We sell to companies that build crop-spraying drones. They add motors, propellers, GNSS and battery, and they want the rest from us: a folding frame for a six-rotor machine with tank, pump, nozzles and power distribution in place. Plan on 600 a year. It carries 16 L of liquid, takes off at up to 37 kg and must spray at least 2 L a minute. Our part, without what the builder adds, should stay under 11 kg. One person folds it by hand without tools. Folded, without propellers, it has to fit a 1.2 m square in a pickup bed, and it must stand no taller than 650 mm.

Builders' parts are fixed. Motors have four M4 screws on a 32 mm circle and give up to 150 N each, with propellers up to 30 inches. Allow 1.5 times full thrust on the structure. The battery is a 44.4 V pack of up to 224 x 163 x 90 mm and 6 kg, swapped in the field. Expect 120 A in hover and 360 A for ten seconds at full throttle. It should survive a 3 g landing at full weight on both skids, and a 100 N knock on a nozzle. It lives outdoors in spray chemicals and dust and gets hosed down, so liquid must stay away from the electronics.

We're a small metal and plastics shop. We can't work carbon fibre, and our tooling for large mouldings can't hold metal inserts.

# The design

**What the rotors and the ground ask for**

Hover at 37 kg takes 37 x 9.81 / 6 = 60 N per rotor. The structural case is 1.5 x 150 = 225 N. A 3 g landing is 37 x 9.81 x 3 = 1,090 N, or about 540 N per skid and 272 N per leg.

Thirty-inch propellers are 762 mm across. With six rotors on a circle of 825 mm radius, neighbours are also 825 mm apart, which leaves 63 mm between tips. The frame is then 1,758 mm across its mounts, so it must fold to about two thirds of that.

**Where to break the arms**

The arms fold sideways about vertical pins, all the same way round, through 112.5 degrees. Each mount then lies beside the next arm's joint. With the joint 401 mm from the centre, the folded frame fits a circle of about 1.07 m. At the same angle, a joint at 300 mm gives 1.15 m because the outer arm is too long, and one at 500 mm gives 1.10 m because the joint carries the mount too far out.

The price is that each arm needs its neighbour out of the way, so all six are folded in step.

**A joint meant to be stiff in hover**

At the joint, hover gives 60 x 0.424 = 25 N m and the structural case 225 x 0.424 = 95 N m. A lever latch would put 95 / 0.049 = 1.9 kN on one side of the joint. I use a threaded collar instead, which holds all round and works for loads in either direction. It is slower: four turns of M52 x 2, then a slide, 36 mm in all.

Tightened to 10 N m with grease, the collar pulls with about 10 / (0.16 x 0.052) = 1.2 kN. The joint then tips open at 1.2 x 24.7 = 30 N m, above hover, but one edge of the faces begins to lift at about 11 N m. On a 56 mm collar 10 N m takes 10 / 0.028 = 360 N at the rim, and a hand slips on a smooth one. So sixteen flutes, 1.5 mm deep, are milled into its lip. Ribs would stand out towards the joint's own inner half, which the slid-back collar passes by about 1 mm once folded. A hand may still not reach 10 N m, and hover lifts an edge even then: keeping it shut takes about 25 / 11 x 10 = 23 N m. So the lock has to clamp harder for the same hand, and stiffness in hover is to be tested. The collar also needs a catch against turning back, since one that works loose in flight lets the arm fold. What has to be worked out is a catch that holds at whatever angle the collar comes tight, opens by hand and clears the inner half. At full throttle (64 N m) one side opens slightly and the lip and thread carry the moment.

The pin only carries the unlocked arm. A 9 mm tongue runs in a 14 mm fork between nylon washers, with two disc springs for friction. A tooth in a slot takes torsion. Both halves are 7075, turned and milled. The pin is hardened 420 stainless, ground.

**Arm and anchorage**

The outer arm is 40 x 1 mm 6061 tube. Where it leaves its socket the stress is 225 x 360 / 1,165 = 70 MPa. Leads and hose run inside, with loose turns in the tube to give the length that the fold takes up.

At the body, the moment is 225 x 0.665 = 150 N m. A single 2 mm plate, 100 mm wide, would see over 2,000 MPa in bending. Two 2 mm plates of 7075, 50 mm apart, turn the moment into 3.0 kN in each plane. Four M4 screws per arm and plate share it, 0.75 kN each. Class 10.9 screws at 4.4 N m clamp with about 5.5 kN, and friction at 0.15 holds 0.83 kN. The margin is thin, so the pads stay bare and the torque matters.

**Battery under the body, tank between the legs**

A 90 mm pack on top of the 580 mm canopy would stand 670 mm high and break the limit. So it slides in from the rear, into a well in the tank's top, under the bottom plate. Two straps hold it in a sheet tray. Laid across the pack, they would close in the 16 mm under the bottom plate, too low for a hand. So they run lengthwise: under the tray, up in front of the pack, back over it and down its rear face, where they close. Their free ends are laid over the pack as it slides in.

The tank is 3 mm HDPE, rotationally moulded, with a floor that falls to one outlet. Moulded-in nuts are ruled out, so twelve blind bosses are spin-welded over drilled holes for the legs' brackets, tray and pump.

The legs are 18 x 1.2 mm 7075 tubes, splayed 20 degrees. Without help from the tank, a leg sees 272 x 161 = 44 N m at its socket, or 175 MPa. Tube posts over the sockets bring the top plate into that load path. The skids are 20 x 1 mm 6061. With 272 N at each end, 193 mm from the tee, they see 195 MPa; all 540 N at one end would make it 390 MPa.

**Keeping chemicals off the power**

The electronics sit in a round bay between the plates, with a rolled wall bedded in sealant, foam gaskets and a phenolic lid that lets radio through. No hose enters it. Every lead leaves through a gland that grips it. The builder's GNSS lead, squeezed out past a gasket, would let water in, so the bay wall has a tenth hole at the front, with a gland for a 5 mm lead. A pin shuts it until the lead is fitted. A membrane vent lets the barometer read outside air. The eighteen screws through floor and lid have no seals in the model yet, and need them.

Current enters by a 250 A anti-spark connector (500 A peak) and a heavy-copper board meant for 180 A lasting and 360 A for 10 s. Each motor socket takes 30 A lasting and 60 A peak, against 20 and 60 A. The speed controllers could sit in the bay, but six of them would heat a sealed space. They are potted units on the motor mounts' aluminium covers, which serve as heat sinks.

**Spray line**

Four 015 fan tips give about 0.59 L/min each at 3 bar, so 2.4 L/min. A diaphragm pump rated at 4 L/min and 4 bar feeds them through a flow meter and manifold. Each nozzle hangs under its rotor on an 18 x 1.5 mm rod. A 100 N knock at the nozzle's tip, 204 mm below the mount's cover, gives 20.4 N m at the holder's M16 stud, about 114 MPa.

**Making 600 a year**

Roots and motor mounts (3,600 each) and leg sockets (2,400) are die-cast A380, with seats, faces, holes and slots machined. That asks for thin walls and draft. Plates, covers and tray are laser-cut sheet. Tubes are sawn. Skid tees, canopy lugs and caps are injection-moulded, and the canopy is formed from ASA sheet and routed. The one battery connector holder per frame is printed.

**Assembly and service**

The bottom plate is the base: sockets, connector, manifold, board and bay wall go on first. Arms are built and wired at the bench, set on the plate and plugged in, then closed by top plate, lid and canopy. Legs, skids and the fitted-out tank follow. For service, five screws free the canopy and six the lid. Legs are bedded in retaining compound, so the socket has to be warmed to free them.

**Check against the brief**

- 16 L: not shown. Adding up sections gives about 16 L to the brim, with no reserve, so the tank has to grow a little before its mould is made.
- 2 L/min: not shown. The tips pass 2.4 L/min at 3 bar, but the pump may not give its 4 L/min and 4 bar together. Its flow at 3 bar has to be read off its curve.
- Under 11 kg: not shown, too close for an estimate. The budget is 8.6 kg with pump and avionics, but part by part I get about 9.8 kg, and leads and hoses add roughly 0.7 kg, which makes 10.5 kg. The speed controllers and the metal plates, roots and tubes are the reason. To be weighed, and those parts lightened if it comes out over.
- Folded in 1.2 m: met, 1.07 m.
- Height under 650 mm: met, 580 mm.
- Folding by one person without tools: designed for, to be tested. Six collars of four turns are slow, and 10 N m on each is a lot for a hand.
- Motor pattern and 30-inch propellers: met, with four M4 clearance holes on a 32 mm circle and 63 mm between tips.
- 1.5 times thrust: missed at the lock, since a collar without a catch can work loose in flight and let its arm fold. The tube's 70 MPa is low against a yield of about 275 for 6061-T6; the root's stress at its slot and pads has still to be worked out. The collar joint gapes at 30 N m or earlier and the root screws hold by about a tenth, so both are to be tested for play and slip, and the cast mounts for strength.
- Battery: met for size. The tray is 165 mm wide inside, and about 2 mm is left under the manifold's height. Swapping in the field is designed for: a strap takes 1.5 of the 4.7 mm between pack and hose clips, which leaves 3.2 mm, and it closes on the pack's rear face, 90 mm high and open to the hand. Laying the straps over the pack while it slides in is to be tested.
- 120 A and 360 A: met on connector ratings; the motor sockets have no margin at peak. Heating of the board and sockets over the ten seconds is to be tested.
- 3 g landing: met by calculation, if level, in legs (175 MPa, yield about 500) and skid tubes (195 MPa, yield about 275). Landing on one end would bend the skids, so they need a thicker wall, and the legs a sum for that case; castings, tees and tank bosses to be tested.
- Nozzle knock: met in the holder's stud, 114 of about 275 MPa, with the nut's torque to be set within the rest; the cover around it to be tested.
- Hosing down and chemicals: missed until the bay's eighteen screws have seals, then to be tested.
- There is no wired stop. Motors are disarmed by radio, or the battery plug is pulled. With the rotors turning, a hand can't reach that plug safely, so we set the flight controller to stop all six motors itself when the radio is lost on the ground. That is to be tested.

The model that follows still lacks the collar's catch, a lock that clamps harder, seals on the bay's screws, the larger tank and the thicker skid tubes, and these hold up release.

design.py (build123d, millimetres) builds the pieces and their assembly, and ends with product, the parts list, where each made piece names the folder of its shop programs. Its other words: bodies: what moves as one, the first standing still; joins: how the copies of a body hold; joints: a tree, each at 0 in the pose drawn; after: joints that move first; holds_by: the pair that keeps a setting, or hand, or load; flexible: thin and springy; stops: copies that meet at the end of a range; cables: drawn only; order: each copy with the way it comes from, and how far; show: about six seconds of the product at work; set: formed after fitting; comes_out: pulls right out; in_place: wound, tied or threaded where it sits; carries: the load of its use; yearly: how many are made in a year; spec: the ratings, loads, sizes and flows of such a product; lead: screwed in along its way; tools: tool points with their payload. Part 1 of 3:

FILE: design.py
"""Six-arm folding frame for a 16 L spraying drone. Front is -y; the builder adds motors, propellers, GNSS and battery."""
import functools
import math

from build123d import *


# ---- Layout
WHEELBASE = 1650
ROTOR_R = WHEELBASE / 2
ARM_Z = 520
ARM_ANGLES = range(0, 360, 60)
BAY_ANGLES = range(30, 360, 60)
NOZZLE_ANGLES = (0, 60, 120, 180)
SIDES = (1, -1)
CLEAR = {3: 3.4, 4: 4.5, 5: 5.5, 6: 6.4}
PITCH = {3: 0.5, 4: 0.7, 5: 0.8}

# ---- Canopy; heights from the arm plane
CANOPY_WALL, CANOPY_ROUND, CANOPY_DRAFT = 1.7, 4, 2.5  # the walls lean 2.5 degrees
CANOPY_RIM, CANOPY_FLOOR, CANOPY_TOP = -24, 40, 60
LOBE_R, LOBE_HALF, RECESS_R, RECESS_HALF = 207, 31, 186, 33
LOBE_BEVEL_Z, LOBE_BEVEL = 32, 35
TAIL_Y, TAIL_SLOPE = -8, 7
SHOULDER_KNEE, SHOULDER_LEAN, SHOULDER_SWEEP, SHOULDER_TAPER = (59, -39), 22, 25, 8
BROW_Y, BROW_SLOPE, BROW_FLANK = -184, 9, 24
NOTCH_W, NOTCH_TOP = 50, 23
INLET_NOTCH_W, INLET_NOTCH_TOP = 42, 3  # in the rear wall
LUG_W, LUG_H, LUG_T, LUG_BOSS_D, LUG_BOSS_H, LUG_R, LUG_ANGLES = 24, 20, 2.5, 10, 9, 174, (30, 150, 210, 270, 330)

# ---- Centre body
PLATE_T, PLATE_GAP, DECK_T = 2, 50, 2  # 7075 sheet
PLATE_TOP = PLATE_GAP / 2 + PLATE_T
PLATE_INSET, PLATE_CORNER = 5, 6
TOP_LOBE_R, TOP_LOBE_HALF, TOP_RECESS_R, TOP_RECESS_HALF = 197, 34, 158, 26
LOBE_WINDOW_R, LOBE_WINDOW, FRONT_WINDOW_Y, FRONT_WINDOW = 158, (40, 32, 12), -140, (66, 44, 12)
HOSE_SLOT_R, HOSE_SLOT, GROMMET_T, GROMMET_LIP = 157, (36, 13, 6), 1, 1.5
HATCH_R, POST_R, DECK_SPACER = 88, 96, (3.2, 6)
BAY_R, BAY_WALL = 103, 0.8  # the sealed bay for the electronics; its wall is bedded on the bottom plate in sealant
BAY_GASKET, BAY_GASKET_T, BAY_GASKET_SET = (99.5, 106), 3, 2
BAY_H = PLATE_GAP - BAY_GASKET_SET
BAY_VENT, BAY_VENT_LAP, BAY_VENT_T = (20, 14, 5), 5, 0.3  # a window in the lid under a membrane, so that the barometer reads the air outside
ARM_GLAND_D, ARM_GLAND_Z, GLAND_D, GLAND_LIP = 18, -6.5, 14, (2, 1.5)  # the larger hole passes an XT60 plug
PUMP_GLAND_ANGLE, PUMP_GLAND_Z, LEAD_SLOT_R, LEAD_SLOT = 47, -10.5, 158, (20, 14, 5)
GNSS_GLAND = (283, 0, GLAND_D)  # angle, height and hole; at the front, for the builder's lead
MOTOR_LEAD_D, SIGNAL_LEAD_D, BATTERY_LEAD_D, PUMP_LEAD_D, METER_LEAD_D, HOSE_D, GUARD_D = 4.5, 2.5, 10, 5, 3, 8, 17
BOARD_R, BOARD_T, BOARD_CORNER, BOARD_HOLE_R, BOARD_HOLE_ANGLES, BOARD_LIFT = 66, 2, 8, 64, (30, 150, 210, 330), 6
BOARD_Z = -PLATE_GAP / 2 + BOARD_LIFT
TERMINAL_AT, TERMINAL, TERMINAL_PITCH, TERMINAL_PINS, TERMINAL_PIN_D = (10, 57), (13, 13, 10), 2.54, 5, 1.5
RING_LUG, RING_LUG_BARREL = (13, 1.8, 10), (9.6, 13)  # the palm's width, thickness and reach; the barrel's diameter and length
PUMP_SOCKET, HEADER_AT = (60, -19), (0, -42)
CONTROLLER, CONTROLLER_Y, TAPE_T = (46, 68, 15), 4, 1
RECEIVER, HEADER = (26, 44, 12), (29.9, 6, 10)
HOLDER_Y, HOLDER_L, HOLDER_WALL, HOLDER_PLAY, HOLDER_SCREW_X = 160, 20, 3, 0.2, 32
INLET, INLET_COLLAR = (40, 52, 24), (46, 4, 30)
MANIFOLD_Y, MANIFOLD_HALF, MANIFOLD_PITCH, MANIFOLD_PORT, MANIFOLD_D, MANIFOLD_SCREW = -74, 38, 18, 24, 14, (9, 13)
SIDE_HOSE_X, CLIP = 68, (14, 12, 1.5)
SOCKET, PLUG_L, PLUG_IN, PIN_PITCH, SOCKET_PIN_BACK, SOCKET_PIN_D = (17.3, 15.5, 8.3), 12, 7, 7.2, 16.35, 2.7  # XT60I
SIGNAL_PIN_BACK, SIGNAL_SLOT = 12.7, (2, 1)

# ---- Tapered root
ROOT_R0, ROOT_TAPER_R, ROOT_W, ROOT_H, ROOT_CORNER, ROOT_CROWN = 124, 205, 48, 44, 8, 0.6
ROOT_SWELL, ROOT_WALLS = 0.7, (1.4, 1.5, 2.2, 2.6)  # the core's draft; walls at the mouth, the taper's two ends and the tip
ROOT_PAD_RS, ROOT_PAD, ROOT_SCREW_Y, ROOT_STOCK = (131, 190), (8, 67, 6), 28.5, 0.7  # faced and tapped for the plates
ROOT_CHEEKS = ((6.5, 14, 17), (16, 16, 14))  # under each pad's ears: reach inward and outward, and the height of the foot
CHEEK_FOOT_Y, CHEEK_TOP, CHEEK_TIP = 14, 21.3, (7, 1.4, 33, 20.3)  # the tip's width, height, y and z
ROOT_SLOT_R, ROOT_SLOT, SPIGOT_D = 164, (30, 10), 39.4

# ---- Fold joint; lengths from the split
TUBE_D, TUBE_WALL = 40, 1
ROOT_SEAT, TUBE_SEAT, MOUNT_SEAT = 39.5, 40.3, 40.2  # for the milled spigot and for drawn tube of +-0.15
SPLIT_R, INNER_L, OUTER_L, WEB = 401, 54, 64, 16
SLEEVE_D, BARREL_D, LEAD = 44, 49.4, 0.5
SLEEVE_EAR_R, SLEEVE_EAR_L, SLEEVE_EAR_W, SLEEVE_EAR_ROUND, SLEEVE_PINCH_Z = 30, 9, 12, 3, -26.5
SLEEVE_SLIT, SLEEVE_SAW_Z = 32, -44  # how far the saw runs in, and the height of its centre
WAY_D, WAY_Y, WAY_ROUND = 36, 9, 5  # for the leads and the hose
LOCK_D, LOCK_PITCH, LOCK_FROM, LOCK_TO = 52, 2, -21, -13  # M52 x 2 on the inner half
LOCK_ALLOWANCE = 0.15  # the collar's thread is cut this much wider, for the anodising on both threads
FLANGE_L = 14  # the collar's lip hooks behind the outer half's flange and draws it onto the inner half
PIN_Y, PIN_D, PIN_L, PIN_SEAT, KNUCKLE_R = 17, 6, 16, 3.5, 8
PIN_HEAD, PIN_THREAD, PIN_PLAY = (8, 7), (4, 6), 0.05  # diameter and length; the head is the journal in the fork's lower lug
PIN_RELIEF, PIN_KEY, PIN_PILOT, PIN_MOUTH = (3, 1.2), (3, 3), (3.1, 3.5), (10, -13)  # the thread's relief, the hexagon socket, its pilot, and the lower lug's countersunk mouth
FORK_W, TONGUE_T, RELIEF_Y, RELIEF_DEPTH = 14, 9, 8.5, 11.5  # the inner half's fork carries the unlocked arm on both ends of the pin
THRUST_D, THRUST_T, SHIM_T = 14, 1, 0.5
DISC_SPRING, SPRING_SET = (6.2, 12.5, 0.7, 0.3), 1.5  # bore, outside, thickness and cone of DIN 2093 A 12.5; two, nested, as fitted
TONGUE_Z = (FORK_W / 2 - THRUST_T - TONGUE_T, FORK_W / 2 - THRUST_T)
SPRING_Z = TONGUE_Z[0] - THRUST_T - SHIM_T
SLOT_W, TOOTH_W, TOOTH_L = 13.5, 13.4, 4
COLLAR_D, COLLAR_TO, COLLAR_BEVEL, COLLAR_TRAVEL = 56, 20, 2, 36
COLLAR_THREAD_L, COLLAR_RECESS_D, COLLAR_RECESS_TO, COLLAR_BORE, COLLAR_LIP_D = 9.5, 52.4, 8, 49.9, 44.2
COLLAR_FLUTES, COLLAR_FLUTE = 16, (4, 1.5, 10)  # radius, depth and length; cut in at the lip, where the wall is thick
RING_X, RING_CORD, RING_GROOVE = 17.5, 1.5, (46.6, 2)  # seals the collar and keeps it from shaking loose
ROOT_RIVET_X, ROOT_RIVET_D, TUBE_RIVET_D = -35, 4, 3.2  # both on the neutral axis of the thrust
TUBE_RIVET_X = COLLAR_TO + COLLAR_TRAVEL + TUBE_RIVET_D
FOLD = 112.5  # the mount then lies beside the next arm's joint
COIL_FROM, COIL_TO, COIL_R, COIL_TURNS, COIL_EASE, COIL_POINTS = 475, 755, 13.5, 2.5, 0.2, 30  # slack of leads and hose

# ---- Motor mount; lengths from the rotor axis
MOUNT_X, MOUNT_W, MOUNT_Z, MOUNT_NOSE, MOUNT_CORNER = (-54, 54), 56, (-19.5, 23), (9, 13), 5
MOUNT_WALL, MOUNT_ROOF, MOUNT_DRAFT, CORE_DRAFT = 1.7, 4, 1, 1.5
NECK_X, NECK_D, TUBE_END_X, THROAT_D = -101, 45, -57, 35
EAR_X, EAR_W, EAR_Z, SLIT_W, PINCH_XS, PINCH_Z = (-99, -71), 14, -28.5, 2, (-93, -78), -24.5
SAW_D, SAW_END = 63, (-78, -50.5)
MOUNT_SCREW_X, MOUNT_PAD, MOUNT_PAD_Y = -64, (18, 10, 9), 26.5  # clocks the mount on its tube
WINDOW_X, WINDOW_R, SIDE_WINDOW = 32, 18.5, (16, 13, 23)
MOTOR_PCD, SHAFT_HOLE_D = 32, 12  # four M4 on PCD 32 for an 81 mm stator motor
COVER_T, COVER_SCREW, COVER_TAP, COVER_DRILL, BOSS_D = 2.5, (38, 22.5), 7.5, 10, 7
END_DRAIN_X, END_DRAIN, SIDE_DRAIN_Y, SIDE_DRAIN = -46, (30, 6), 21.5, (50, 4)
ESC, ESC_X, ESC_SCREW_X, PHASE_SOCKET, PHASE_SOCKET_AT = (64, 35, 18), -7, 24, (20, 9, 8), (-20, 11)  # the cover is its heat sink
ROD_X, ROD_D, ROD_WALL, ROD_L, ROD_THREAD = 38, 18, 1.5, 155, (16, 1, 14)
ROD_HOLDER_D, ROD_HOLDER_L = 21, 47
ROD_HOLDER_FLOOR, ROD_SEAT, ROD_STUD, ROD_WAY_D, ROD_NUT = 3, 18.15, (16, 1, 8.5), 12, (22, 4)  # M16 x 1 through the cover
NOZZLE_STUD, WEEP_D, WEEP_Z = 12, 2, 17
TUBE_L = ROTOR_R + TUBE_END_X - SPLIT_R - WEB

# ---- Landing gear
TRACK, SKID_D, SKID_WALL, SKID_L = 562, 20, 1, 556
SLEEVE_OD, SLEEVE_L, SLEEVE_END, SLEEVE_ROUND = 35, 155, 7, 10
SKID_Z = SLEEVE_OD / 2
LEG_D, LEG_WALL, LEG_Y, SPLAY = 18, 1.2, 68, 20
LEG_SPAN = (ARM_Z - PLATE_TOP - SKID_Z) / math.cos(math.radians(SPLAY))
LEG_TOP_X = TRACK / 2 - LEG_SPAN * math.sin(math.radians(SPLAY))
LEG_SEAT, LEG_PAD, LEG_PAD_D = 18.1, 12.5, 9
TEE_RING_D, TEE_L, TEE_D, TEE_H, TEE_FLOOR, TEE_WEB, TEE_BOLTS = 27, 34, 24, 42, 17, 7, (13.5, 34)  # the lower bolt pinches the skid, the upper one the leg
TEE_GUSSET_T, WASHER_T = 8, 0.8
SHOE_D, SHOE_T, SHOE_PCD, SHOE_L, SHOE_FLOOR, SHOE_BOLT, SHOE_SLEEVE_D, SHOE_PAD = 46, 5, 36, 36, 6, 18, 25, 13.5  # a closed sleeve; the leg is bedded in retaining compound and cross-bolted
LEG_POST_D, LEG_POST_WALL, LEG_POST_IN = 28, 1, 2.6  # over each socket and against its two bolts, so that both plates take the leg's moment
LEG_L = LEG_SPAN - TEE_FLOOR - SHOE_FLOOR
BRACKET_S, BRACKET_D, BRACKET_L, BRACKET_EAR, BRACKET_GAP, BRACKET_REACH, BRACKET_SCREW = 303, 22, 18, 4, 1.5, 23, 17

# ---- Tank, 16 L; heights from the floor
TANK_WALL, TANK_ROUND, TANK_TOP, TANK_SUMP = 3, 18, 400, 217
TANK_GAP, INSERT_PROUD = 13, 2
TANK_TAIL, TANK_BACK, TANK_KEEL_BACK = (122, 400, 22), (174, 375, 17), (143, 266, 21)
TANK_NOSE_Y, TANK_DECK, TANK_KEEL_FRONT, TANK_CHIN = -314, (-245, 400, 15), (-216, 264, 17), (-274, 304, 42)
TANK_FLANK, TANK_BILGE, TANK_CHEEK = (131, -168, 34), (172, 271, 21), (-216, 260, 26, 16)
FILLER_AT, FILLER_TILT, FILLER_D, FILLER_L = (0, -257, 431), 15, 79, 55
OUTLET_AT, OUTLET_D, OUTLET_L = (0, -31, 193), 48, 36
NECK_PITCH, NECK_RIB, NECK_RIB_Z, THREAD_START = 5, (1.8, 1.2, 20), -10, 45  # height, crest and flank angle of the moulded thread
CAP_GROOVE, CAP_PLAY, CAP_RECESS = (2.3, 2.8, 0), 0.5, 6
CAP_D, CAP_H, CAP_T, CAP_FLUTES, CAP_FLUTE = 89, 20, 3, 10, (4, 1.2)
OUTLET_CAP_D, OUTLET_CAP_H, ELBOW_D, ELBOW_BOSS_D, ELBOW_BOSS_L = 58, 18, 14, 19.4, 5
ELBOW_STUD, ELBOW_AXIS, ELBOW_REACH, SUCTION_D = 16, 9.5, 26, 12
GASKET_T, GASKET_SET, GASKET_W, GASKET_OVER, GASKET_TIGHT = 2, 1.6, 5, 2.4, 0.04
VENT_D, VENT_SEAT_D, VENT_BOSS_D, VENT_L = 1.5, 6, 9.4, 6
INSERT_D, INSERT_L, INSERT_HEAD_D, INSERT_THREAD = 12, 9, 22, 8.5  # blind bosses, their flanges spin-welded to the wall
WELL_HALF, WELL_FRONT = 87.5, -64
WELL_Z, WELL_ROUND, WELL_DRAFT = 380, 6, 3  # open to the rear; a pack of 224 x 163 x 90 slides in
TRAY, TRAY_Y, TRAY_SCREW = (167, 180), 30, (70, 70)
TRAY_T, TRAY_BEND, TRAY_H, TRAY_SETBACK = 1, 1, 18, 6
FOAM_PAD, FOAM_PAD_X = (20, 120, 4), 57  # keep the battery off the screw heads
STRAP_W, STRAP_T, STRAP_XS, STRAP_NOTCH = 20, 1.5, (-35, 35), (21, 5)  # lengthwise; they close on the pack's rear
PUMP_AT, PUMP_FOOT, PUMP_SCREW, PUMP_AXIS, PUMP_PORT_X, PUMP_LEAD_X = (70, 322), (84, 64, 3), (34, 24), 28, 52, 27  # its hoses and leads rise beside the battery's way

LOW, HIGH = (Align.CENTER, Align.CENTER, Align.MIN), (Align.CENTER, Align.CENTER, Align.MAX)


def sin(a):
    return math.sin(math.radians(a))


def cos(a):
    return math.cos(math.radians(a))


def tan(a):
    return math.tan(math.radians(a))


def polar(angle, r, across=0):
    return r * cos(angle) - across * sin(angle), r * sin(angle) + across * cos(angle)


def corners(x, y):
    return [(i * x, j * y) for i in SIDES for j in SIDES]


def star(lobe_r, lobe_half, recess_r, recess_half):
    """Plan of the body: a lobe over each arm and a recess between each two."""
    return [p for a in ARM_ANGLES for p in (polar(a, lobe_r, -lobe_half), polar(a, lobe_r, lobe_half), polar(a + 30, recess_r, -recess_half), polar(a + 30, recess_r, recess_half))]


def half_section(points, plane=Plane.XY):
    with BuildSketch(plane) as section:
        Polygon(*points, align=None)
    return section.sketch


def faceted(facets, inset):
    """The convex body behind all facets (a point and the outward normal), each moved in by inset."""
    with BuildPart() as block:
        Box(1400, 1400, 1400)
        for point, normal in facets:
            split(bisect_by=Plane(Vector(point) - Vector(normal).normalized() * inset, z_dir=normal), keep=Keep.BOTTOM)
    return block.part


def both_sides(facets):
    return [((s * x, y, z), (s * i, j, k)) for (x, y, z), (i, j, k) in facets for s in SIDES]


def grown(core, by):
    return offset(core, amount=by, kind=Kind.ARC)


# ---- Places
ARMS = [Rot(0, 0, a) * Pos(0, 0, ARM_Z) for a in ARM_ANGLES]
SPLITS = [arm * Pos(SPLIT_R, 0, 0) for arm in ARMS]
MOUNTS = [arm * Pos(ROTOR_R, 0, 0) for arm in ARMS]
BODY = Pos(0, 0, ARM_Z)
FLIP = Rot(180, 0, 0)
SKIDS = [Pos(s * TRACK / 2, 0, SKID_Z) * Rot(0, 0, 90 - 90 * s) for s in SIDES]
FEET = [skid * Pos(0, s * e * LEG_Y, 0) * Rot(0, -SPLAY, 0) for skid, s in zip(SKIDS, SIDES) for e in SIDES]
SHOES = [foot * Pos(0, 0, LEG_SPAN) * Rot(0, SPLAY, 0) for foot in FEET]
BRACKETS = [foot * Pos(0, 0, BRACKET_S) * Rot(0 if foot.position.X > 0 else 180, 0, 0) for foot in FEET]
FILLER = Pos(FILLER_AT) * Rot(FILLER_TILT, 0, 0)
OUTLET = Pos(OUTLET_AT) * FLIP
NECKS = [(FILLER, FILLER_D, FILLER_L), (OUTLET, OUTLET_D, OUTLET_L)]
TRAY_PLACE = Pos(0, TRAY_Y, WELL_Z + INSERT_PROUD)
PUMP_PLACE = Pos(PUMP_AT[0], TANK_BACK[0] - (TANK_BACK[1] - PUMP_AT[1]) * tan(TANK_BACK[2]), PUMP_AT[1]) * Rot(-90 - TANK_BACK[2], 0, 0) * Pos(0, 0, INSERT_PROUD)
SIDE_INSERTS = [b * Pos(-BRACKET_D / 2, -BRACKET_SCREW, 0) * Rot(0, 90, 0) for b in BRACKETS]
TRAY_INSERTS = [TRAY_PLACE * Pos(x, y, 0) for x, y in corners(*TRAY_SCREW)]
PUMP_INSERTS = [PUMP_PLACE * Pos(x, y, 0) for x, y in corners(*PUMP_SCREW)]
TANK_INSERTS = SIDE_INSERTS + TRAY_INSERTS + PUMP_INSERTS
ROOT_HOLES = [(r, s * ROOT_SCREW_Y) for r in ROOT_PAD_RS for s in SIDES]
ROOT_SCREWS = [polar(a, *hole) for a in ARM_ANGLES for hole in ROOT_HOLES]
POSTS = [polar(a, POST_R) for a in BAY_ANGLES]
BOARD_HOLES = [polar(a, BOARD_HOLE_R) for a in BOARD_HOLE_ANGLES]
SHOE_HOLES = [polar(a, SHOE_PCD / 2) for a in range(45, 360, 90)]
LEG_TOPS, LEG_POSTS = corners(LEG_TOP_X, LEG_Y), corners(LEG_TOP_X - LEG_POST_IN, LEG_Y)
SHOE_SCREWS, SHOE_TIES = ([(x + u, y + v) for x, y in LEG_TOPS for u, v in SHOE_HOLES if s * u * x > 0] for s in SIDES)  # outboard and inboard
LUG_SCREWS = [polar(a, LUG_R) for a in LUG_ANGLES]
MANIFOLD_SCREWS = [(s * MANIFOLD_SCREW[0], MANIFOLD_Y - MANIFOLD_SCREW[1]) for s in SIDES]
HOLDER_SCREWS = [(s * HOLDER_SCREW_X, HOLDER_Y) for s in SIDES]
BOARD_SOCKETS = [*((a, 0) for a in ARM_ANGLES), PUMP_SOCKET]  # the board's edge, and how far off its middle
TERMINALS = [(s * TERMINAL_AT[0], TERMINAL_AT[1]) for s in SIDES]
TERMINAL_GRID = [tuple(p.position)[:2] for p in GridLocations(TERMINAL_PITCH, TERMINAL_PITCH, TERMINAL_PINS, TERMINAL_PINS)]
INLET_Z = (INLET_COLLAR[2] - PLATE_GAP) / 2
GLANDS = [*((a, ARM_GLAND_Z, ARM_GLAND_D) for a in ARM_ANGLES), *((math.degrees(math.acos(x / BAY_R)), INLET_Z, GLAND_D) for x, _ in TERMINALS), (PUMP_GLAND_ANGLE, PUMP_GLAND_Z, ARM_GLAND_D), GNSS_GLAND]
GLAND_PLACES = [Rot(0, 0, a) * Pos(BAY_R + BAY_WALL / 2, 0, z) for a, z, _ in GLANDS]


# ---- Canopy
@functools.cache
def canopy_core():
    """The canopy's facets, one edge radius under its outer face."""
    r, below = CANOPY_ROUND, 30
    kx, ky = SHOULDER_KNEE
    tail = ((0, TAIL_Y, CANOPY_TOP), (0, sin(TAIL_SLOPE), cos(TAIL_SLOPE)))
    bevels = [((*polar(a, LOBE_R - (LOBE_BEVEL_Z - CANOPY_RIM) * tan(CANOPY_DRAFT)), LOBE_BEVEL_Z), (*polar(a, cos(LOBE_BEVEL)), sin(LOBE_BEVEL))) for a in ARM_ANGLES]
    shoulder = faceted([((0, 0, CANOPY_TOP), (0, 0, 1)),
                        ((kx, ky, CANOPY_TOP), (*polar(270 - SHOULDER_SWEEP, cos(SHOULDER_LEAN)), sin(SHOULDER_LEAN))),
                        ((kx, ky, CANOPY_TOP), (*polar(180 + SHOULDER_TAPER, cos(SHOULDER_LEAN)), sin(SHOULDER_LEAN))),
                        ((0, 0, CANOPY_FLOOR - 3 * r), (0, 0, -1))], r)
    brow = faceted([((0, BROW_Y, CANOPY_TOP), (0, sin(BROW_SLOPE), cos(BROW_SLOPE))), ((0, 0, CANOPY_FLOOR - 3 * r), (0, 0, -1)),
                    *both_sides([((RECESS_HALF, BROW_Y, CANOPY_TOP), (sin(BROW_FLANK), sin(BROW_SLOPE) * 0.8, cos(BROW_FLANK)))])], r)
    floor = faceted([((0, 0, CANOPY_FLOOR), (0, 0, 1))], r)
    roof = (floor + shoulder + mirror(shoulder, Plane.YZ) + brow) & faceted([tail, *bevels], r)
    with BuildPart() as core:
        for z in (CANOPY_RIM - below, CANOPY_TOP + r):
            with BuildSketch(Plane.XY.offset(z)):
                Polygon(*star(LOBE_R, LOBE_HALF, RECESS_R, RECESS_HALF), align=None)
                offset(amount=-r - (z - CANOPY_RIM) * tan(CANOPY_DRAFT), kind=Kind.INTERSECTION)
        loft(ruled=True)
        add(roof, mode=Mode.INTERSECT)
    return core.part


def make_canopy():
    outside, inside = grown(canopy_core(), CANOPY_ROUND), grown(canopy_core(), CANOPY_ROUND - CANOPY_WALL)
    with BuildPart() as canopy:
        add(outside)
        add(inside, mode=Mode.SUBTRACT)
        split(bisect_by=Plane.XY.offset(CANOPY_RIM))
        with Locations((0, 0, NOTCH_TOP)), PolarLocations(LOBE_R, len(ARM_ANGLES)):
            Box(30, NOTCH_W, 2 * NOTCH_TOP + 10, align=HIGH, mode=Mode.SUBTRACT)
        with Locations((0, RECESS_R, INLET_NOTCH_TOP)):
            Box(INLET_NOTCH_W, 30, PLATE_GAP, align=HIGH, mode=Mode.SUBTRACT)
    return canopy.part


def make_canopy_lug():
    face = RECESS_R - CANOPY_WALL - LUG_R + (CANOPY_RIM + PLATE_GAP / 2) * tan(CANOPY_DRAFT)
    top = face - LUG_H * tan(CANOPY_DRAFT)
    with BuildPart() as lug:
        for z, x0, x1, w in ((0, face - LUG_T - 0.7, face, LUG_W), (LUG_H, top - LUG_T + 0.7, top, LUG_W - 1)):
            with BuildSketch(Plane.XY.offset(z)), Locations(((x0 + x1) / 2, 0)):
                Rectangle(x1 - x0, w)
        loft(ruled=True)
        with BuildSketch():
            Circle(LUG_BOSS_D / 2)
            Rectangle(face - 1, LUG_T, align=(Align.MIN, Align.CENTER))
        extrude(amount=LUG_BOSS_H, taper=1)
        Cone(2.5, 2.415, LUG_BOSS_H, align=LOW, mode=Mode.SUBTRACT)  # seat of an M4 heat-set insert
    return lug.part


# ---- Centre body
def make_bottom_plate():
    with BuildPart() as plate:
        with BuildSketch() as plan:
            Polygon(*star(LOBE_R - PLATE_INSET, LOBE_HALF - 2, RECESS_R - PLATE_INSET, RECESS_HALF + 1), align=None)
            fillet(plan.vertices(), PLATE_CORNER)
            for a in ARM_ANGLES:
                r, window = (HOSE_SLOT_R, HOSE_SLOT) if a in NOZZLE_ANGLES else (LOBE_WINDOW_R, LOBE_WINDOW)
                with Locations(polar(a, r)):
                    RectangleRounded(*window, rotation=a, mode=Mode.SUBTRACT)
            with Locations((0, FRONT_WINDOW_Y)):
                RectangleRounded(*FRONT_WINDOW, mode=Mode.SUBTRACT)
            with Locations(polar(PUMP_GLAND_ANGLE, LEAD_SLOT_R)):
                RectangleRounded(*LEAD_SLOT, rotation=PUMP_GLAND_ANGLE, mode=Mode.SUBTRACT)
        extrude(amount=PLATE_T)
        with Locations(*ROOT_SCREWS, *SHOE_SCREWS, *SHOE_TIES, *LUG_SCREWS):
            Hole(CLEAR[4] / 2)
        with Locations(*POSTS, *BOARD_HOLES, *MANIFOLD_SCREWS, *HOLDER_SCREWS):
            Hole(CLEAR[3] / 2)
    return plate.part


def make_top_plate():
    with BuildPart() as plate:
        with BuildSketch() as plan:
            Polygon(*star(TOP_LOBE_R, TOP_LOBE_HALF, TOP_RECESS_R, TOP_RECESS_HALF), align=None)
            fillet(plan.vertices(), PLATE_CORNER)
            Circle(HATCH_R, mode=Mode.SUBTRACT)
            with PolarLocations(LOBE_WINDOW_R, len(ARM_ANGLES)):
                RectangleRounded(*LOBE_WINDOW, mode=Mode.SUBTRACT)
        extrude(amount=PLATE_T)
        with Locations(*ROOT_SCREWS, *SHOE_TIES):
            Hole(CLEAR[4] / 2)
        with Locations(*POSTS):
            Hole(CLEAR[3] / 2)
    return plate.part


def make_deck():
    """The bay's lid; it lets the radio through."""
    with BuildPart() as deck:
        with BuildSketch():
            Circle(BAY_GASKET[1])
            RectangleRounded(*BAY_VENT, mode=Mode.SUBTRACT)
        extrude(amount=DECK_T)
        with Locations(*POSTS):
            Hole(CLEAR[3] / 2)
    return deck.part


def make_bay_wall():
    with BuildPart() as wall:
        with Locations((0, 0, -PLATE_GAP / 2)):
            Cylinder(BAY_R + BAY_WALL, BAY_H, align=LOW)
        Hole(BAY_R)
        for place, (*_, d) in zip(GLAND_PLACES, GLANDS):
            with Locations(place):
                Cylinder(d / 2, d, rotation=(0, 90, 0), mode=Mode.SUBTRACT)
    return wall.part


def make_bay_gasket():
    with BuildPart() as ring:
        Cylinder(BAY_GASKET[1], BAY_GASKET_T, align=LOW)
        Hole(BAY_GASKET[0])
    return ring.part


def root_section(x, inset, round_):
    """Section of the root at x: a rectangle with crowned sides and round corners, or the round of the tube."""
    cy, cz = ROOT_W / 2 - ROOT_CORNER - ROOT_CROWN, ROOT_H / 2 - ROOT_CORNER - ROOT_CROWN
    w, h, c, turns = ROOT_W / 2, ROOT_H / 2, ROOT_CORNER, (2 * math.degrees(math.atan(ROOT_CROWN / cz)), 90 - 2 * math.degrees(math.atan(ROOT_CROWN / cy)))
    if round_:
        cy, cz, w, h, c, turns = 0, 0, TUBE_D / 2, TUBE_D / 2, TUBE_D / 2, (30, 55)
    corner = [(cy + (c - inset) * cos(t), cz + (c - inset) * sin(t)) for t in (turns[0], sum(turns) / 2, turns[1])]
    half = [(w - inset, 0), *corner, (0, h - inset), *((-y, z) for y, z in corner[::-1])]
    ring = [(x, s * y, s * z) for s in SIDES for y, z in half]
    return Face(Wire([Edge.make_three_point_arc(ring[k - 1], ring[k], ring[k + 1]) for k in range(0, len(ring), 2)]))


ROOT_STATIONS = [(r - ROOT_R0, r > ROOT_TAPER_R) for r in (ROOT_R0, ROOT_TAPER_R, SPLIT_R - INNER_L, SPLIT_R - WEB)]


def root_body(walls):
    with BuildPart() as body:
        loft([root_section(x, wall - ROOT_SWELL * (x == 0), round_) for (x, round_), wall in zip(ROOT_STATIONS, walls)], ruled=True)
    return body.part


def root_cheeks(x, back, front, foot):
    """Four cheeks round the pad at x; they spread the load of its ears into the thin wall."""
    *tip, tip_y, tip_z = CHEEK_TIP
    with BuildPart() as cheeks:
        with BuildSketch(Plane.XZ.offset(CHEEK_FOOT_Y)), Locations((x - back, foot)):
            RectangleRounded(back + front, CHEEK_TOP - foot, 0.6, align=Align.MIN)
        with BuildSketch(Plane.XZ.offset(tip_y)), Locations((x, tip_z)):
            RectangleRounded(*tip, 0.6)
        loft(ruled=True)
        mirror(about=Plane.XZ)
        mirror(about=Plane.XY)
    return cheeks.part


def root_casting():
    outside, inside = root_body((0, 0, 0, 0)), root_body(ROOT_WALLS)
    cheeks = [root_cheeks(r - ROOT_R0, *sizes) for r, sizes in zip(ROOT_PAD_RS, ROOT_CHEEKS)]
    wide, long, thick = ROOT_PAD
    with BuildPart() as root:
        add(outside)
        with BuildSketch(Plane.XZ), Locations(*[(r - ROOT_R0, s * (PLATE_GAP - thick + ROOT_STOCK) / 2) for r in ROOT_PAD_RS for s in SIDES]):
            RectangleRounded(wide + ROOT_STOCK, thick + ROOT_STOCK, 0.7)
        extrude(amount=long / 2, both=True, taper=0.6)
        add(cheeks)
        add(inside, mode=Mode.SUBTRACT)
    return root.part


def make_arm_root():
    casting, (mouth, _), (tip, _) = root_casting(), *ROOT_STATIONS[2:]
    r, out = SPIGOT_D / 2, TUBE_D / 2 + 1
    with BuildPart() as root:
        add(casting)
        split(bisect_by=Plane.XY.offset(PLATE_GAP / 2), keep=Keep.BOTTOM)
        split(bisect_by=Plane.XY.offset(-PLATE_GAP / 2))
        revolve(half_section([(mouth, out), (mouth, r), (tip - LEAD, r), (tip, r - LEAD), (tip, out)]), Axis.X, mode=Mode.SUBTRACT)
        with Locations(*[(r - ROOT_R0, y) for r, y in ROOT_HOLES]):
            Hole(2)  # M4
        with BuildSketch(), Locations((ROOT_SLOT_R - ROOT_R0, 0)):
            SlotOverall(*ROOT_SLOT)
        extrude(amount=-ROOT_H, mode=Mode.SUBTRACT)
        with Locations(Plane((SPLIT_R + ROOT_RIVET_X - ROOT_R0, 0, 0), z_dir=(0, 1, 0))):
            Cylinder(ROOT_RIVET_D / 2 + 0.1, TUBE_D, align=LOW, mode=Mode.SUBTRACT)
    return root.part


def make_plug_holder():
    """A saddle over the battery inlet; its groove takes the inlet's collar."""
    (w, _, h), (collar_w, collar_t, collar_h), play = INLET, INLET_COLLAR, HOLDER_PLAY
    with BuildPart() as holder:
        Box(w + 2 * HOLDER_WALL, HOLDER_L, (collar_h + h) / 2 + HOLDER_WALL, align=LOW)
        Box(collar_w + 2 * HOLDER_WALL, collar_t + 2 * HOLDER_WALL, collar_h + HOLDER_WALL, align=LOW)
        with BuildSketch():
            RectangleRounded(2 * HOLDER_SCREW_X + 12, HOLDER_L, 5)
        extrude(amount=HOLDER_WALL)
        Box(w + 2 * play, HOLDER_L, (collar_h + h) / 2 + play, align=LOW, mode=Mode.SUBTRACT)
        Box(collar_w + 2 * play, collar_t + 2 * play, collar_h + play, align=LOW, mode=Mode.SUBTRACT)
        with Locations(*[(s * HOLDER_SCREW_X, 0) for s in SIDES]):
            Hole(CLEAR[3] / 2)
    return holder.part


def make_power_board():
    with BuildPart() as board:
        with BuildSketch() as plan:
            RegularPolygon(BOARD_R, 6, major_radius=False, rotation=30)
            fillet(plan.vertices(), BOARD_CORNER)
        extrude(amount=BOARD_T)
        with Locations(*BOARD_HOLES):
            Hole(1.6)
        with Locations(*TERMINALS), Locations(*TERMINAL_GRID):
            Hole(TERMINAL_PIN_D / 2)
        with Locations(*[polar(a, BOARD_R - SOCKET_PIN_BACK, across + s * PIN_PITCH / 2) for a, across in BOARD_SOCKETS for s in SIDES]):
            Hole(SOCKET_PIN_D / 2)
        with BuildSketch():
            for a, across in BOARD_SOCKETS:
                with Locations(polar(a, BOARD_R - SIGNAL_PIN_BACK, across)):
                    SlotOverall(*SIGNAL_SLOT, rotation=a + 90)
        extrude(amount=BOARD_T, mode=Mode.SUBTRACT)
    return board.part


# ---- Fold joint
def inner_hinge_profile():
    """Outside from the thread to the knuckle, then the socket from its mouth to its floor, as (x, r)."""
    b, t, seat = BARREL_D / 2, LOCK_D / 2, ROOT_SEAT / 2
    return ([(LOCK_FROM, b), (LOCK_FROM + t - b, t), (LOCK_TO - t + b, t), (LOCK_TO, b), (KNUCKLE_R, b)],
            [(-INNER_L, seat + LEAD), (LEAD - INNER_L, seat), (-WEB, seat)])


def outer_hinge_profile():
    s, b, seat = SLEEVE_D / 2, BARREL_D / 2, TUBE_SEAT / 2
    return ([(OUTER_L, s - LEAD), (OUTER_L - 3 * LEAD, s), (FLANGE_L, s), (FLANGE_L, b - 0.3), (FLANGE_L - 0.3, b), (-KNUCKLE_R, b)],
            [(OUTER_L, seat + LEAD), (OUTER_L - LEAD, seat), (WEB, seat)])


def collar_profile():
    """Outside and inside from the thread's mouth to the lip."""
    r, c, t, recess, bore, lip = COLLAR_D / 2, COLLAR_BEVEL, LOCK_D / 2, COLLAR_RECESS_D / 2, COLLAR_BORE / 2, COLLAR_LIP_D / 2
    return ([(LOCK_FROM, r - c / 2), (LOCK_FROM + c, r), (COLLAR_TO - 2 * c, r), (COLLAR_TO, r - c)],
            [(LOCK_FROM, t), (LOCK_FROM + COLLAR_THREAD_L, t), (LOCK_FROM + COLLAR_THREAD_L, recess), (COLLAR_RECESS_TO, recess), (COLLAR_RECESS_TO, bore),
             (FLANGE_L, bore), (FLANGE_L, lip + LEAD), (FLANGE_L + LEAD, lip), (COLLAR_TO, lip)])


def cable_way():
    with BuildSketch() as way:
        Circle(WAY_D / 2)
        split(bisect_by=Plane.YZ.offset(WAY_Y), keep=Keep.BOTTOM)
        fillet([v for v in way.vertices() if abs(v.Y) > 1], WAY_ROUND)
    return way.sketch


def sleeve_outline():
    """The inner sleeve with its pinch ear, seen along the arm."""
    with BuildSketch() as outline:
        Rectangle(SLEEVE_EAR_W, 2 * SLEEVE_EAR_R, align=(Align.CENTER, Align.MAX))
        Circle(SLEEVE_EAR_R, mode=Mode.INTERSECT)
        Circle(SLEEVE_D / 2)
        fillet(outline.vertices().filter_by_position(Axis.Y, -SLEEVE_D / 2, -1), SLEEVE_EAR_ROUND + 0.1)
    return outline.sketch


def hinge_room(inside):
    """The socket, and the cable way behind it."""
    way = Plane.YZ * cable_way()
    with BuildPart() as room:
        revolve(half_section([(inside[0][0], 0), *inside, (inside[-1][0], 0)]), Axis.X)
        extrude(way, amount=WEB, both=True)
    return room.part


def make_inner_hinge():
    (outside, inside), outline, big = inner_hinge_profile(), Plane.YZ.offset(-INNER_L) * sleeve_outline(), 2 * COLLAR_D
    room = hinge_room(inside)
    with BuildPart() as half:
        extrude(outline, amount=SLEEVE_EAR_L)
        with BuildSketch(Plane.YZ.offset(-INNER_L)):
            Circle(SLEEVE_D / 2)
        extrude(amount=INNER_L + LOCK_FROM)
        revolve(half_section([(outside[0][0], 0), *outside, (outside[-1][0], 0)]), Axis.X)
        add(room, mode=Mode.SUBTRACT)
        with BuildSketch():
            Rectangle(2 * KNUCKLE_R, big, align=(Align.MIN, Align.CENTER))
            with Locations((0, PIN_Y)):
                Circle(KNUCKLE_R, mode=Mode.SUBTRACT)
        extrude(amount=big, both=True, mode=Mode.SUBTRACT)
        with Locations((-RELIEF_DEPTH, RELIEF_Y, 0)):
            Box(big, big, FORK_W, align=(Align.MIN, Align.MIN, Align.CENTER), mode=Mode.SUBTRACT)
        with Locations((-TOOTH_L - LEAD, 0, 0)):
            Box(big, big, SLOT_W, align=(Align.MIN, Align.MAX, Align.CENTER), mode=Mode.SUBTRACT)
        with Locations((0, PIN_Y, FORK_W / 2)):
            Cylinder(PIN_HEAD[0] / 2, big, align=HIGH, mode=Mode.SUBTRACT)
            Cylinder(PIN_D / 2, PIN_SEAT, align=LOW, mode=Mode.SUBTRACT)
            Cylinder(PIN_THREAD[0] / 2, big, align=LOW, mode=Mode.SUBTRACT)  # M4
        with Locations(Plane((0, PIN_Y, PIN_MOUTH[1]), z_dir=(0, 0, -1))):
            CounterSinkHole(PIN_HEAD[0] / 2, PIN_MOUTH[0] / 2, FORK_W, 118)
        with BuildSketch(Plane.XZ), Locations((SLEEVE_SLIT - INNER_L - SAW_D, SLEEVE_SAW_Z)):
            SlotCenterToCenter(SAW_D, SAW_D)
        extrude(amount=SLIT_W / 2, both=True, mode=Mode.SUBTRACT)
        with Locations(Plane((SLEEVE_EAR_L / 2 - INNER_L, 0, SLEEVE_PINCH_Z), z_dir=(0, 1, 0))):
            Cylinder(CLEAR[3] / 2, SLEEVE_EAR_W, align=LOW, mode=Mode.SUBTRACT)
            Cylinder(1.5, SLEEVE_EAR_W, align=HIGH, mode=Mode.SUBTRACT)  # M3
        with Locations(Plane((ROOT_RIVET_X, 0, 0), z_dir=(0, 1, 0))):
            Cylinder(ROOT_RIVET_D / 2 + 0.05, SLEEVE_D, align=LOW, mode=Mode.SUBTRACT)
    return half.part


def make_outer_hinge():
    (outside, inside), big = outer_hinge_profile(), 2 * COLLAR_D
    room = hinge_room(inside)
    with BuildPart() as half:
        revolve(half_section([(outside[0][0], 0), *outside, (outside[-1][0], 0)]), Axis.X)
        add(room, mode=Mode.SUBTRACT)
        with BuildPart(mode=Mode.SUBTRACT):  # all that is milled off round the tongue and the tooth
            Box(2 * KNUCKLE_R, big, big, align=(Align.MAX, Align.CENTER, Align.CENTER))
            for z, align in zip(TONGUE_Z, (Align.MAX, Align.MIN)):
                with Locations((0, RELIEF_Y, z)):
                    Box(RELIEF_DEPTH, big, big, align=(Align.MIN, Align.MIN, align))
            with Locations((0, PIN_Y, TONGUE_Z[0])):
                Cylinder(KNUCKLE_R, TONGUE_T, align=LOW, mode=Mode.SUBTRACT)
            with BuildSketch(Plane.XZ) as tooth:
                Rectangle(TOOTH_L, TOOTH_W, align=(Align.MAX, Align.CENTER))
                chamfer(tooth.vertices().group_by(Axis.X)[0], LEAD)
            extrude(amount=big, mode=Mode.SUBTRACT)
        with Locations((0, PIN_Y, 0)):
            Cylinder(PIN_D / 2, big, mode=Mode.SUBTRACT)
        with Locations(Plane((TUBE_RIVET_X, 0, 0), z_dir=(0, -1, 0))):
            Cylinder(TUBE_RIVET_D / 2 + 0.05, SLEEVE_D, align=LOW, mode=Mode.SUBTRACT)  # the rivet pins the tube and stops the loosened collar
    return half.part


def hinge_pin_profile():
    """Outside from the thread's tip to the head's end, as (z, r); the head's shoulder is at z = 0."""
    (head_d, head_l), (thread_d, thread_l), edge = PIN_HEAD, PIN_THREAD, 0.3
    head, shank, bolt, tip = (head_d - PIN_PLAY) / 2, (PIN_D - PIN_PLAY) / 2, thread_d / 2, -PIN_L - thread_l
    return [(tip, bolt - LEAD), (tip + LEAD, bolt), (-PIN_L, bolt), (-PIN_L, shank - edge), (edge - PIN_L, shank), (0, shank),
            (0, head - edge), (edge, head), (head_l - LEAD, head), (head_l, head - LEAD)]


def make_hinge_pin():
    """A stepped pin, held in both lugs of the fork; its head's shoulder presses the disc springs."""
    outside, end, (relief_d, relief_l), (pilot_d, pilot_l) = hinge_pin_profile(), PIN_HEAD[1], PIN_RELIEF, PIN_PILOT
    with BuildPart() as pin:
        revolve(half_section([(0, outside[0][0]), *((r, z) for z, r in outside), (0, end)], Plane.XZ), Axis.Z)
        with BuildSketch(Plane.XY.offset(-PIN_L)):
            Circle(PIN_D / 2)
            Circle(relief_d / 2, mode=Mode.SUBTRACT)
        extrude(amount=-relief_l, mode=Mode.SUBTRACT)
        with Locations((0, 0, end)):
            Hole(pilot_d / 2, pilot_l)
        with BuildSketch(Plane.XY.offset(end)):
            RegularPolygon(PIN_KEY[0] / 2, 6, major_radius=False)
        extrude(amount=-PIN_KEY[1], mode=Mode.SUBTRACT)
    return pin.part


def make_lock_collar():
    (outside, inside), (wide, deep, long) = collar_profile(), COLLAR_FLUTE
    with BuildPart() as collar:
        revolve(half_section(outside + inside[::-1]), Axis.X)
        with Locations((RING_X, 0, 0)):
            Cylinder(RING_GROOVE[0] / 2, RING_GROOVE[1], rotation=(0, 90, 0), mode=Mode.SUBTRACT)
        with BuildSketch(Plane.YZ.offset(COLLAR_TO)), PolarLocations(COLLAR_D / 2 + wide - deep, COLLAR_FLUTES):
            Circle(wide)
        extrude(amount=-long, mode=Mode.SUBTRACT)
    return collar.part


TUBE_HOLES = [((TUBE_RIVET_X - WEB, -TUBE_D / 2, 0), (0, 1, 0), TUBE_RIVET_D + 0.2), ((TUBE_L + MOUNT_SCREW_X - TUBE_END_X, TUBE_D / 2, 0), (0, -1, 0), 4.2)]


def make_arm_tube():
    with BuildPart() as tube:
        with BuildSketch(Plane.YZ):
            Circle(TUBE_D / 2)
            Circle(TUBE_D / 2 - TUBE_WALL, mode=Mode.SUBTRACT)
        extrude(amount=TUBE_L)
        for at, along, d in TUBE_HOLES:
            with Locations(Plane(at, z_dir=along)):
                Cylinder(d / 2, 8, mode=Mode.SUBTRACT)
    return tube.part


# ---- Motor mount and nozzle drop
def mount_plan(inset, z):
    (x0, x1), w, (nx, ny) = MOUNT_X, MOUNT_W / 2, MOUNT_NOSE
    with BuildSketch(Plane.XY.offset(z)) as plan:
        Polygon((x0, -w), (x1 - nx, -w), (x1, ny - w), (x1, w - ny), (x1 - nx, w), (x0, w), align=None)
        if inset:
            offset(amount=-inset, kind=Kind.INTERSECTION)
        fillet(plan.vertices().group_by(Axis.X)[0], max(MOUNT_CORNER - inset, 1.5))
        fillet(plan.vertices().filter_by_position(Axis.X, 0, x1), 2 * MOUNT_CORNER - inset)
    return plan.sketch


def mount_room():
    """The room for the speed controller, the hose and the motor's screws, open downward."""
    high = MOUNT_Z[1] - MOUNT_ROOF - MOUNT_Z[0]
    with BuildPart() as room:
        extrude(mount_plan(MOUNT_WALL, MOUNT_Z[0]), amount=high, taper=CORE_DRAFT)
        with BuildSketch(Plane.XY.offset(MOUNT_Z[0])):
            for x, y in corners(*COVER_SCREW):
                with Locations((x, y + math.copysign(BOSS_D / 2, y))):
                    SlotCenterToCenter(BOSS_D, BOSS_D, rotation=90)
        extrude(amount=high, taper=-CORE_DRAFT, mode=Mode.SUBTRACT)
    return room.part


def mount_socket(seat):
    """The tube's socket, with seat as its (mouth, floor) diameters, and the throat behind it."""
    end = MOUNT_X[0] + 6
    with BuildPart() as room:
        revolve(half_section([(NECK_X, 0), (NECK_X, seat[0] / 2), (TUBE_END_X, seat[1] / 2), (TUBE_END_X, THROAT_D / 2), (end, THROAT_D / 2 - 0.3), (end, 0)]), Axis.X)
    return room.part


def mount_casting(seat):
    half, near, far = SIDE_WINDOW
    room, socket_room = mount_room(), mount_socket(seat)
    with BuildPart() as mount:
        extrude(mount_plan(0, 0), amount=MOUNT_Z[1], taper=MOUNT_DRAFT)
        extrude(mount_plan(0, 0), amount=MOUNT_Z[0], taper=MOUNT_DRAFT)
        with BuildSketch(Plane.YZ.offset(NECK_X)):
            Circle(NECK_D / 2)
        extrude(amount=MOUNT_X[0] + 1 - NECK_X)
        with Locations((MOUNT_X[0] + 0.2, 0, MOUNT_Z[0])):
            Box(5, NECK_D, 5, align=(Align.MIN, Align.CENTER, Align.MAX), mode=Mode.SUBTRACT)
        with BuildSketch(Plane.XY.offset(EAR_Z)), Locations((sum(EAR_X) / 2, 0)):
            RectangleRounded(EAR_X[1] - EAR_X[0], EAR_W, 2)
        extrude(amount=10, taper=-MOUNT_DRAFT)
        with BuildSketch(), Locations((MOUNT_SCREW_X + (MOUNT_PAD[0] - MOUNT_PAD[1]) / 2, MOUNT_PAD_Y - MOUNT_PAD[1] / 2)):
            RectangleRounded(*MOUNT_PAD[:2], 2)
        extrude(amount=MOUNT_PAD[2] / 2, both=True, taper=MOUNT_DRAFT)
        add(room, mode=Mode.SUBTRACT)
        add(socket_room, mode=Mode.SUBTRACT)
        with BuildSketch(Plane.XY.offset(MOUNT_Z[1] - MOUNT_ROOF)) as windows:
            with Locations((WINDOW_X, 0), (-WINDOW_X, 0)):
                Circle(WINDOW_R)
            for s in SIDES:
                Polygon(*[(0, s * near), (s * half, s * far), (-s * half, s * far)], align=None)
            fillet([v for v in windows.vertices() if abs(v.Y) > 1], 2)
            Circle(SHAFT_HOLE_D / 2)
        extrude(amount=MOUNT_ROOF, taper=-3, mode=Mode.SUBTRACT)
    return mount.part


MOTOR_HOLES = [polar(a, MOTOR_PCD / 2) for a in range(45, 360, 90)]


def make_motor_mount():
    casting = mount_casting((MOUNT_SEAT, MOUNT_SEAT))
    with BuildPart() as mount:
        add(casting)
        revolve(half_section([(NECK_X, 0), (NECK_X, MOUNT_SEAT / 2 + LEAD), (NECK_X + LEAD, MOUNT_SEAT / 2), (NECK_X + LEAD, 0)]), Axis.X, mode=Mode.SUBTRACT)
        with BuildSketch(Plane.XZ), Locations((SAW_END[0] - SAW_D / 2, SAW_END[1])):
            SlotCenterToCenter(SAW_D, SAW_D)
        extrude(amount=SLIT_W / 2, both=True, mode=Mode.SUBTRACT)
        with Locations(*[Plane((x, 0, PINCH_Z), z_dir=(0, 1, 0)) for x in PINCH_XS]):
            Cylinder(CLEAR[3] / 2, EAR_W, align=LOW, mode=Mode.SUBTRACT)
            Cylinder(1.5, EAR_W, align=HIGH, mode=Mode.SUBTRACT)  # M3
        with Locations(Plane((MOUNT_SCREW_X, 0, 0), z_dir=(0, 1, 0))):
            Cylinder(2, NECK_D, align=LOW, mode=Mode.SUBTRACT)  # M4
        with Locations(*[(x, y, MOUNT_Z[1]) for x, y in MOTOR_HOLES]):
            Cylinder(CLEAR[4] / 2, MOUNT_ROOF, align=HIGH, mode=Mode.SUBTRACT)
        with Locations(*[(x, y, MOUNT_Z[0]) for x, y in corners(*COVER_SCREW)]):
            Cylinder(1.5, COVER_TAP, align=LOW, mode=Mode.SUBTRACT)  # M3
            Cylinder(1.25, COVER_DRILL, align=LOW, mode=Mode.SUBTRACT)
    return mount.part


ESC_SCREWS = [(ESC_X + s * ESC_SCREW_X, 0) for s in SIDES]


def make_mount_cover():
    outline = mount_plan(0.4, 0)
    with BuildPart() as cover:
        with BuildSketch():
            add(outline)
            with Locations((END_DRAIN_X, 0)):
                SlotOverall(*END_DRAIN, rotation=90, mode=Mode.SUBTRACT)
            with Locations(*[(ESC_X, s * SIDE_DRAIN_Y) for s in SIDES]):
                SlotOverall(*SIDE_DRAIN, mode=Mode.SUBTRACT)
        extrude(amount=COVER_T)
        with Locations((ROD_X, 0)):
            Hole(ROD_STUD[0] / 2 + 0.15)
        with Locations(*corners(*COVER_SCREW), *ESC_SCREWS):
            Hole(CLEAR[3] / 2)
    return cover.part


def rod_holder_profile():
    """Outside and inside from the socket's mouth to the stud's end, as (z, r); the shoulder is at z = 0."""
    r, seat, stud, end, way = ROD_HOLDER_D / 2, ROD_SEAT / 2, ROD_STUD[0] / 2, ROD_STUD[2], ROD_WAY_D / 2
    return ([(-ROD_HOLDER_L, r - LEAD), (LEAD - ROD_HOLDER_L, r), (0, r), (0, stud), (end - 0.7, stud), (end, stud - 0.7)],
            [(-ROD_HOLDER_L, seat + 0.3), (0.3 - ROD_HOLDER_L, seat), (-ROD_HOLDER_FLOOR, seat), (-ROD_HOLDER_FLOOR, way), (end, way)])


def make_rod_holder():
    outside, inside = rod_holder_profile()
    with BuildPart() as holder:
        revolve(half_section([(r, z) for z, r in outside + inside[::-1]], Plane.XZ), Axis.Z)
    return holder.part

def make_nozzle_rod():
    with BuildPart() as rod:
        Cylinder(ROD_D / 2, ROD_L, align=LOW)
        Cylinder(ROD_D / 2 - ROD_WALL, ROD_L, align=LOW, mode=Mode.SUBTRACT)
        Cylinder(ROD_THREAD[0] / 2, ROD_THREAD[2], align=LOW, mode=Mode.SUBTRACT)  # M16 x 1 for the nozzle body
        with Locations(Plane((0, 0, WEEP_Z), z_dir=(1, 0, 0))):
            Cylinder(WEEP_D / 2, ROD_D, align=LOW, mode=Mode.SUBTRACT)
    return rod.part


# ---- Landing gear
LEG_HOLES = [((LEG_D / 2, 0, TEE_BOLTS[1] - TEE_FLOOR), (-1, 0, 0)), ((0, LEG_D / 2, LEG_L + SHOE_FLOOR - SHOE_BOLT), (0, -1, 0))]


def make_leg():
    with BuildPart() as leg:
        Cylinder(LEG_D / 2, LEG_L, align=LOW)
        Cylinder(LEG_D / 2 - LEG_WALL, LEG_L, align=LOW, mode=Mode.SUBTRACT)
        for at, along in LEG_HOLES:
            with Locations(Plane(at, z_dir=along)):
                Cylinder(2.1, 3 * LEG_D, mode=Mode.SUBTRACT)
    return leg.part


def make_leg_post():
    with BuildPart() as post:
        Cylinder(LEG_POST_D / 2, PLATE_GAP, align=LOW)
        Hole(LEG_POST_D / 2 - LEG_POST_WALL)
    return post.part


def make_skid():
    with BuildPart() as skid:
        with BuildSketch(Plane.XZ):
            Circle(SKID_D / 2)
            Circle(SKID_D / 2 - SKID_WALL, mode=Mode.SUBTRACT)
        extrude(amount=SKID_L / 2, both=True)
    return skid.part


def make_skid_sleeve():
    with BuildPart() as sleeve:
        Cylinder(SLEEVE_OD / 2, SLEEVE_L, align=LOW)
        fillet(sleeve.edges().filter_by(GeomType.CIRCLE).sort_by(Axis.Z)[-1], SLEEVE_ROUND)
        fillet(sleeve.edges().filter_by(GeomType.CIRCLE).sort_by(Axis.Z)[0], SLEEVE_ROUND / 2)
        Cylinder(SKID_D / 2 - 0.4, SLEEVE_L - SLEEVE_END, align=LOW, mode=Mode.SUBTRACT)
    return sleeve.part


def tee_rooms():
    """What the leg's core and the skid's core leave in the tee."""
    with BuildPart() as leg_room:
        Cone(LEG_D / 2 - LEG_WALL, LEG_D / 2 - LEG_WALL + 0.3, TEE_FLOOR, align=LOW)
        Box(LEG_D, TEE_WEB, TEE_FLOOR, align=LOW, mode=Mode.SUBTRACT)  # web round the pinch bolt
        with Locations((0, 0, TEE_FLOOR)):
            Cylinder(LEG_SEAT / 2, TEE_H - TEE_FLOOR, align=LOW)
        with Locations((0, 0, TEE_H - LEAD)):
            Cone(LEG_SEAT / 2, LEG_SEAT / 2 + LEAD, LEAD, align=LOW)
        Box(SLIT_W, TEE_L, TEE_H, align=LOW)
    with BuildPart() as skid_room:
        Cylinder(SKID_D / 2 + 0.03, TEE_L, rotation=(90, 0, 0))
    return leg_room.part, skid_room.part


def make_skid_tee():
    rooms = tee_rooms()
    with BuildPart() as tee:
        Cylinder(TEE_RING_D / 2, TEE_L, rotation=(90, 0, 0))
        Cylinder(TEE_D / 2, TEE_H, rotation=(0, 0, 90), align=LOW)
        with BuildSketch(Plane.YZ):  # gussets along the skid
            Polygon(*[(s * y, z) for s in SIDES for y, z in ((TEE_L / 2 - 0.1, SKID_D / 2), (TEE_D / 2 - 1.5, TEE_H - 1))[::s]], align=None)
        extrude(amount=TEE_GUSSET_T / 2, both=True, taper=2)
        with BuildSketch(Plane.YZ), Locations(*[(0, z) for z in TEE_BOLTS]):
            Circle(LEG_PAD_D / 2 + 0.4)
        extrude(amount=LEG_PAD, both=True, taper=2)
        add(rooms, mode=Mode.SUBTRACT)
        with BuildSketch(Plane.YZ), Locations(*[(0, z) for z in TEE_BOLTS]):
            Circle(2.1)
        extrude(amount=TEE_D, both=True, taper=-0.7, mode=Mode.SUBTRACT)
    return tee.part


SHOE_AXIS = Plane(Rot(0, -SPLAY, 0))


def shoe_casting(seat):
    """The leg socket as cast, with seat as the (mouth, floor) diameters of the leg's bore."""
    with BuildPart() as shoe:
        for z, d in ((0, SHOE_D), (-SHOE_T, SHOE_D - 0.6)):
            with BuildSketch(Plane.XY.offset(z)), Locations((-z * tan(SPLAY), 0)):
                Circle(d / 2)
        loft(ruled=True)
        with BuildPart():
            with BuildSketch(SHOE_AXIS.offset(-SHOE_L)):
                Circle(SHOE_SLEEVE_D / 2)
            extrude(amount=SHOE_L + 10, taper=-1)
            with BuildSketch(SHOE_AXIS.offset(-SHOE_L)):
                RectangleRounded(LEG_PAD_D + 1, 2 * SHOE_PAD - 0.6, 1)
            extrude(amount=SHOE_L + 10, taper=-1)
            split(bisect_by=Plane.XY.offset(-1), keep=Keep.BOTTOM)
        revolve(half_section([(0, -SHOE_L), (seat[0] / 2, -SHOE_L), (seat[1] / 2, -SHOE_FLOOR), (0, -SHOE_FLOOR)], Plane(Rot(0, -SPLAY, 0) * Rot(90, 0, 0))), Axis((0, 0, 0), SHOE_AXIS.z_dir), mode=Mode.SUBTRACT)
    return shoe.part


def make_leg_socket():
    casting = shoe_casting((LEG_SEAT, LEG_SEAT))
    with BuildPart() as shoe:
        add(casting)
        with Locations(SHOE_AXIS.offset(-SHOE_L)):
            Cone(LEG_SEAT / 2 + LEAD, LEG_SEAT / 2, LEAD, align=LOW, mode=Mode.SUBTRACT)
        with Locations(SHOE_AXIS.offset(-SHOE_BOLT)):
            Cylinder(2.1, 2 * SHOE_SLEEVE_D, rotation=(90, 0, 0), mode=Mode.SUBTRACT)
        with Locations(*SHOE_HOLES):
            Cylinder(2, SHOE_T, align=HIGH, mode=Mode.SUBTRACT)  # M4
    return shoe.part


def bracket_section():
    with BuildSketch() as section:
        Circle(BRACKET_D / 2)
        with Locations((-BRACKET_D / 2, 0)):
            Rectangle(2 * BRACKET_EAR + BRACKET_GAP, BRACKET_REACH, align=(Align.MIN, Align.MAX))
        fillet([v for v in section.vertices() if v.Y < -BRACKET_D / 4], 1)
        Circle(LEG_SEAT / 2, mode=Mode.SUBTRACT)
    return section.sketch


def make_tank_bracket():
    with BuildPart() as bracket:
        extrude(bracket_section(), amount=BRACKET_L / 2, both=True)
        with Locations((BRACKET_EAR - BRACKET_D / 2, 0, 0)):
            Box(BRACKET_GAP, BRACKET_REACH, BRACKET_L, align=(Align.MIN, Align.MAX, Align.CENTER), mode=Mode.SUBTRACT)
        with Locations((0, -BRACKET_SCREW, 0)):
            Cylinder(CLEAR[5] / 2, 2 * BRACKET_D, rotation=(0, 90, 0), mode=Mode.SUBTRACT)
    return bracket.part


# ---- Tank
@functools.cache
def tank_core():
    """The tank's facets, one edge radius under its outer face. The sides lie parallel to the legs."""
    def across(row, way):
        return (0, row[0], row[1]), (0, *way(row[2]))
    side = ((TRACK / 2 - TANK_GAP / cos(SPLAY), 0, SKID_Z), (cos(SPLAY), 0, sin(SPLAY)))
    flank = ((*TANK_FLANK[:2], 0), (cos(TANK_FLANK[2]), -sin(TANK_FLANK[2]), 0))
    bilge = ((TANK_BILGE[0], 0, TANK_BILGE[1]), (sin(TANK_BILGE[2]), 0, -cos(TANK_BILGE[2])))
    cheek = ((0, *TANK_CHEEK[:2]), (tan(TANK_CHEEK[3]), -tan(TANK_CHEEK[2]), -1))
    return faceted([((0, 0, TANK_TOP), (0, 0, 1)), ((0, 0, TANK_SUMP), (0, 0, -1)), ((0, TANK_NOSE_Y, 0), (0, -1, 0)),
                    across(TANK_TAIL, lambda a: (sin(a), cos(a))), across(TANK_BACK, lambda a: (cos(a), -sin(a))), across(TANK_KEEL_BACK, lambda a: (sin(a), -cos(a))),
                    across(TANK_DECK, lambda a: (-sin(a), cos(a))), across(TANK_CHIN, lambda a: (-sin(a), -cos(a))), across(TANK_KEEL_FRONT, lambda a: (-sin(a), -cos(a))),
                    *both_sides([side, flank, bilge, cheek])], TANK_ROUND)


def battery_well(wall):
    """What the well takes out of the tank's outside (wall 0) or out of its room."""
    with BuildPart() as well:
        with BuildSketch(Plane.XY.offset(WELL_Z - wall)), Locations((0, WELL_FRONT - wall)):
            Rectangle(2 * (WELL_HALF + wall), 2 * TRAY[1], align=(Align.CENTER, Align.MIN))
        extrude(amount=2 * (TANK_TOP - WELL_Z), taper=-WELL_DRAFT)
        fillet([e for e in well.edges() if e.center().Z < TANK_TOP + WELL_ROUND and e.center().Y < TRAY[1]], WELL_ROUND + wall)
    return well.part
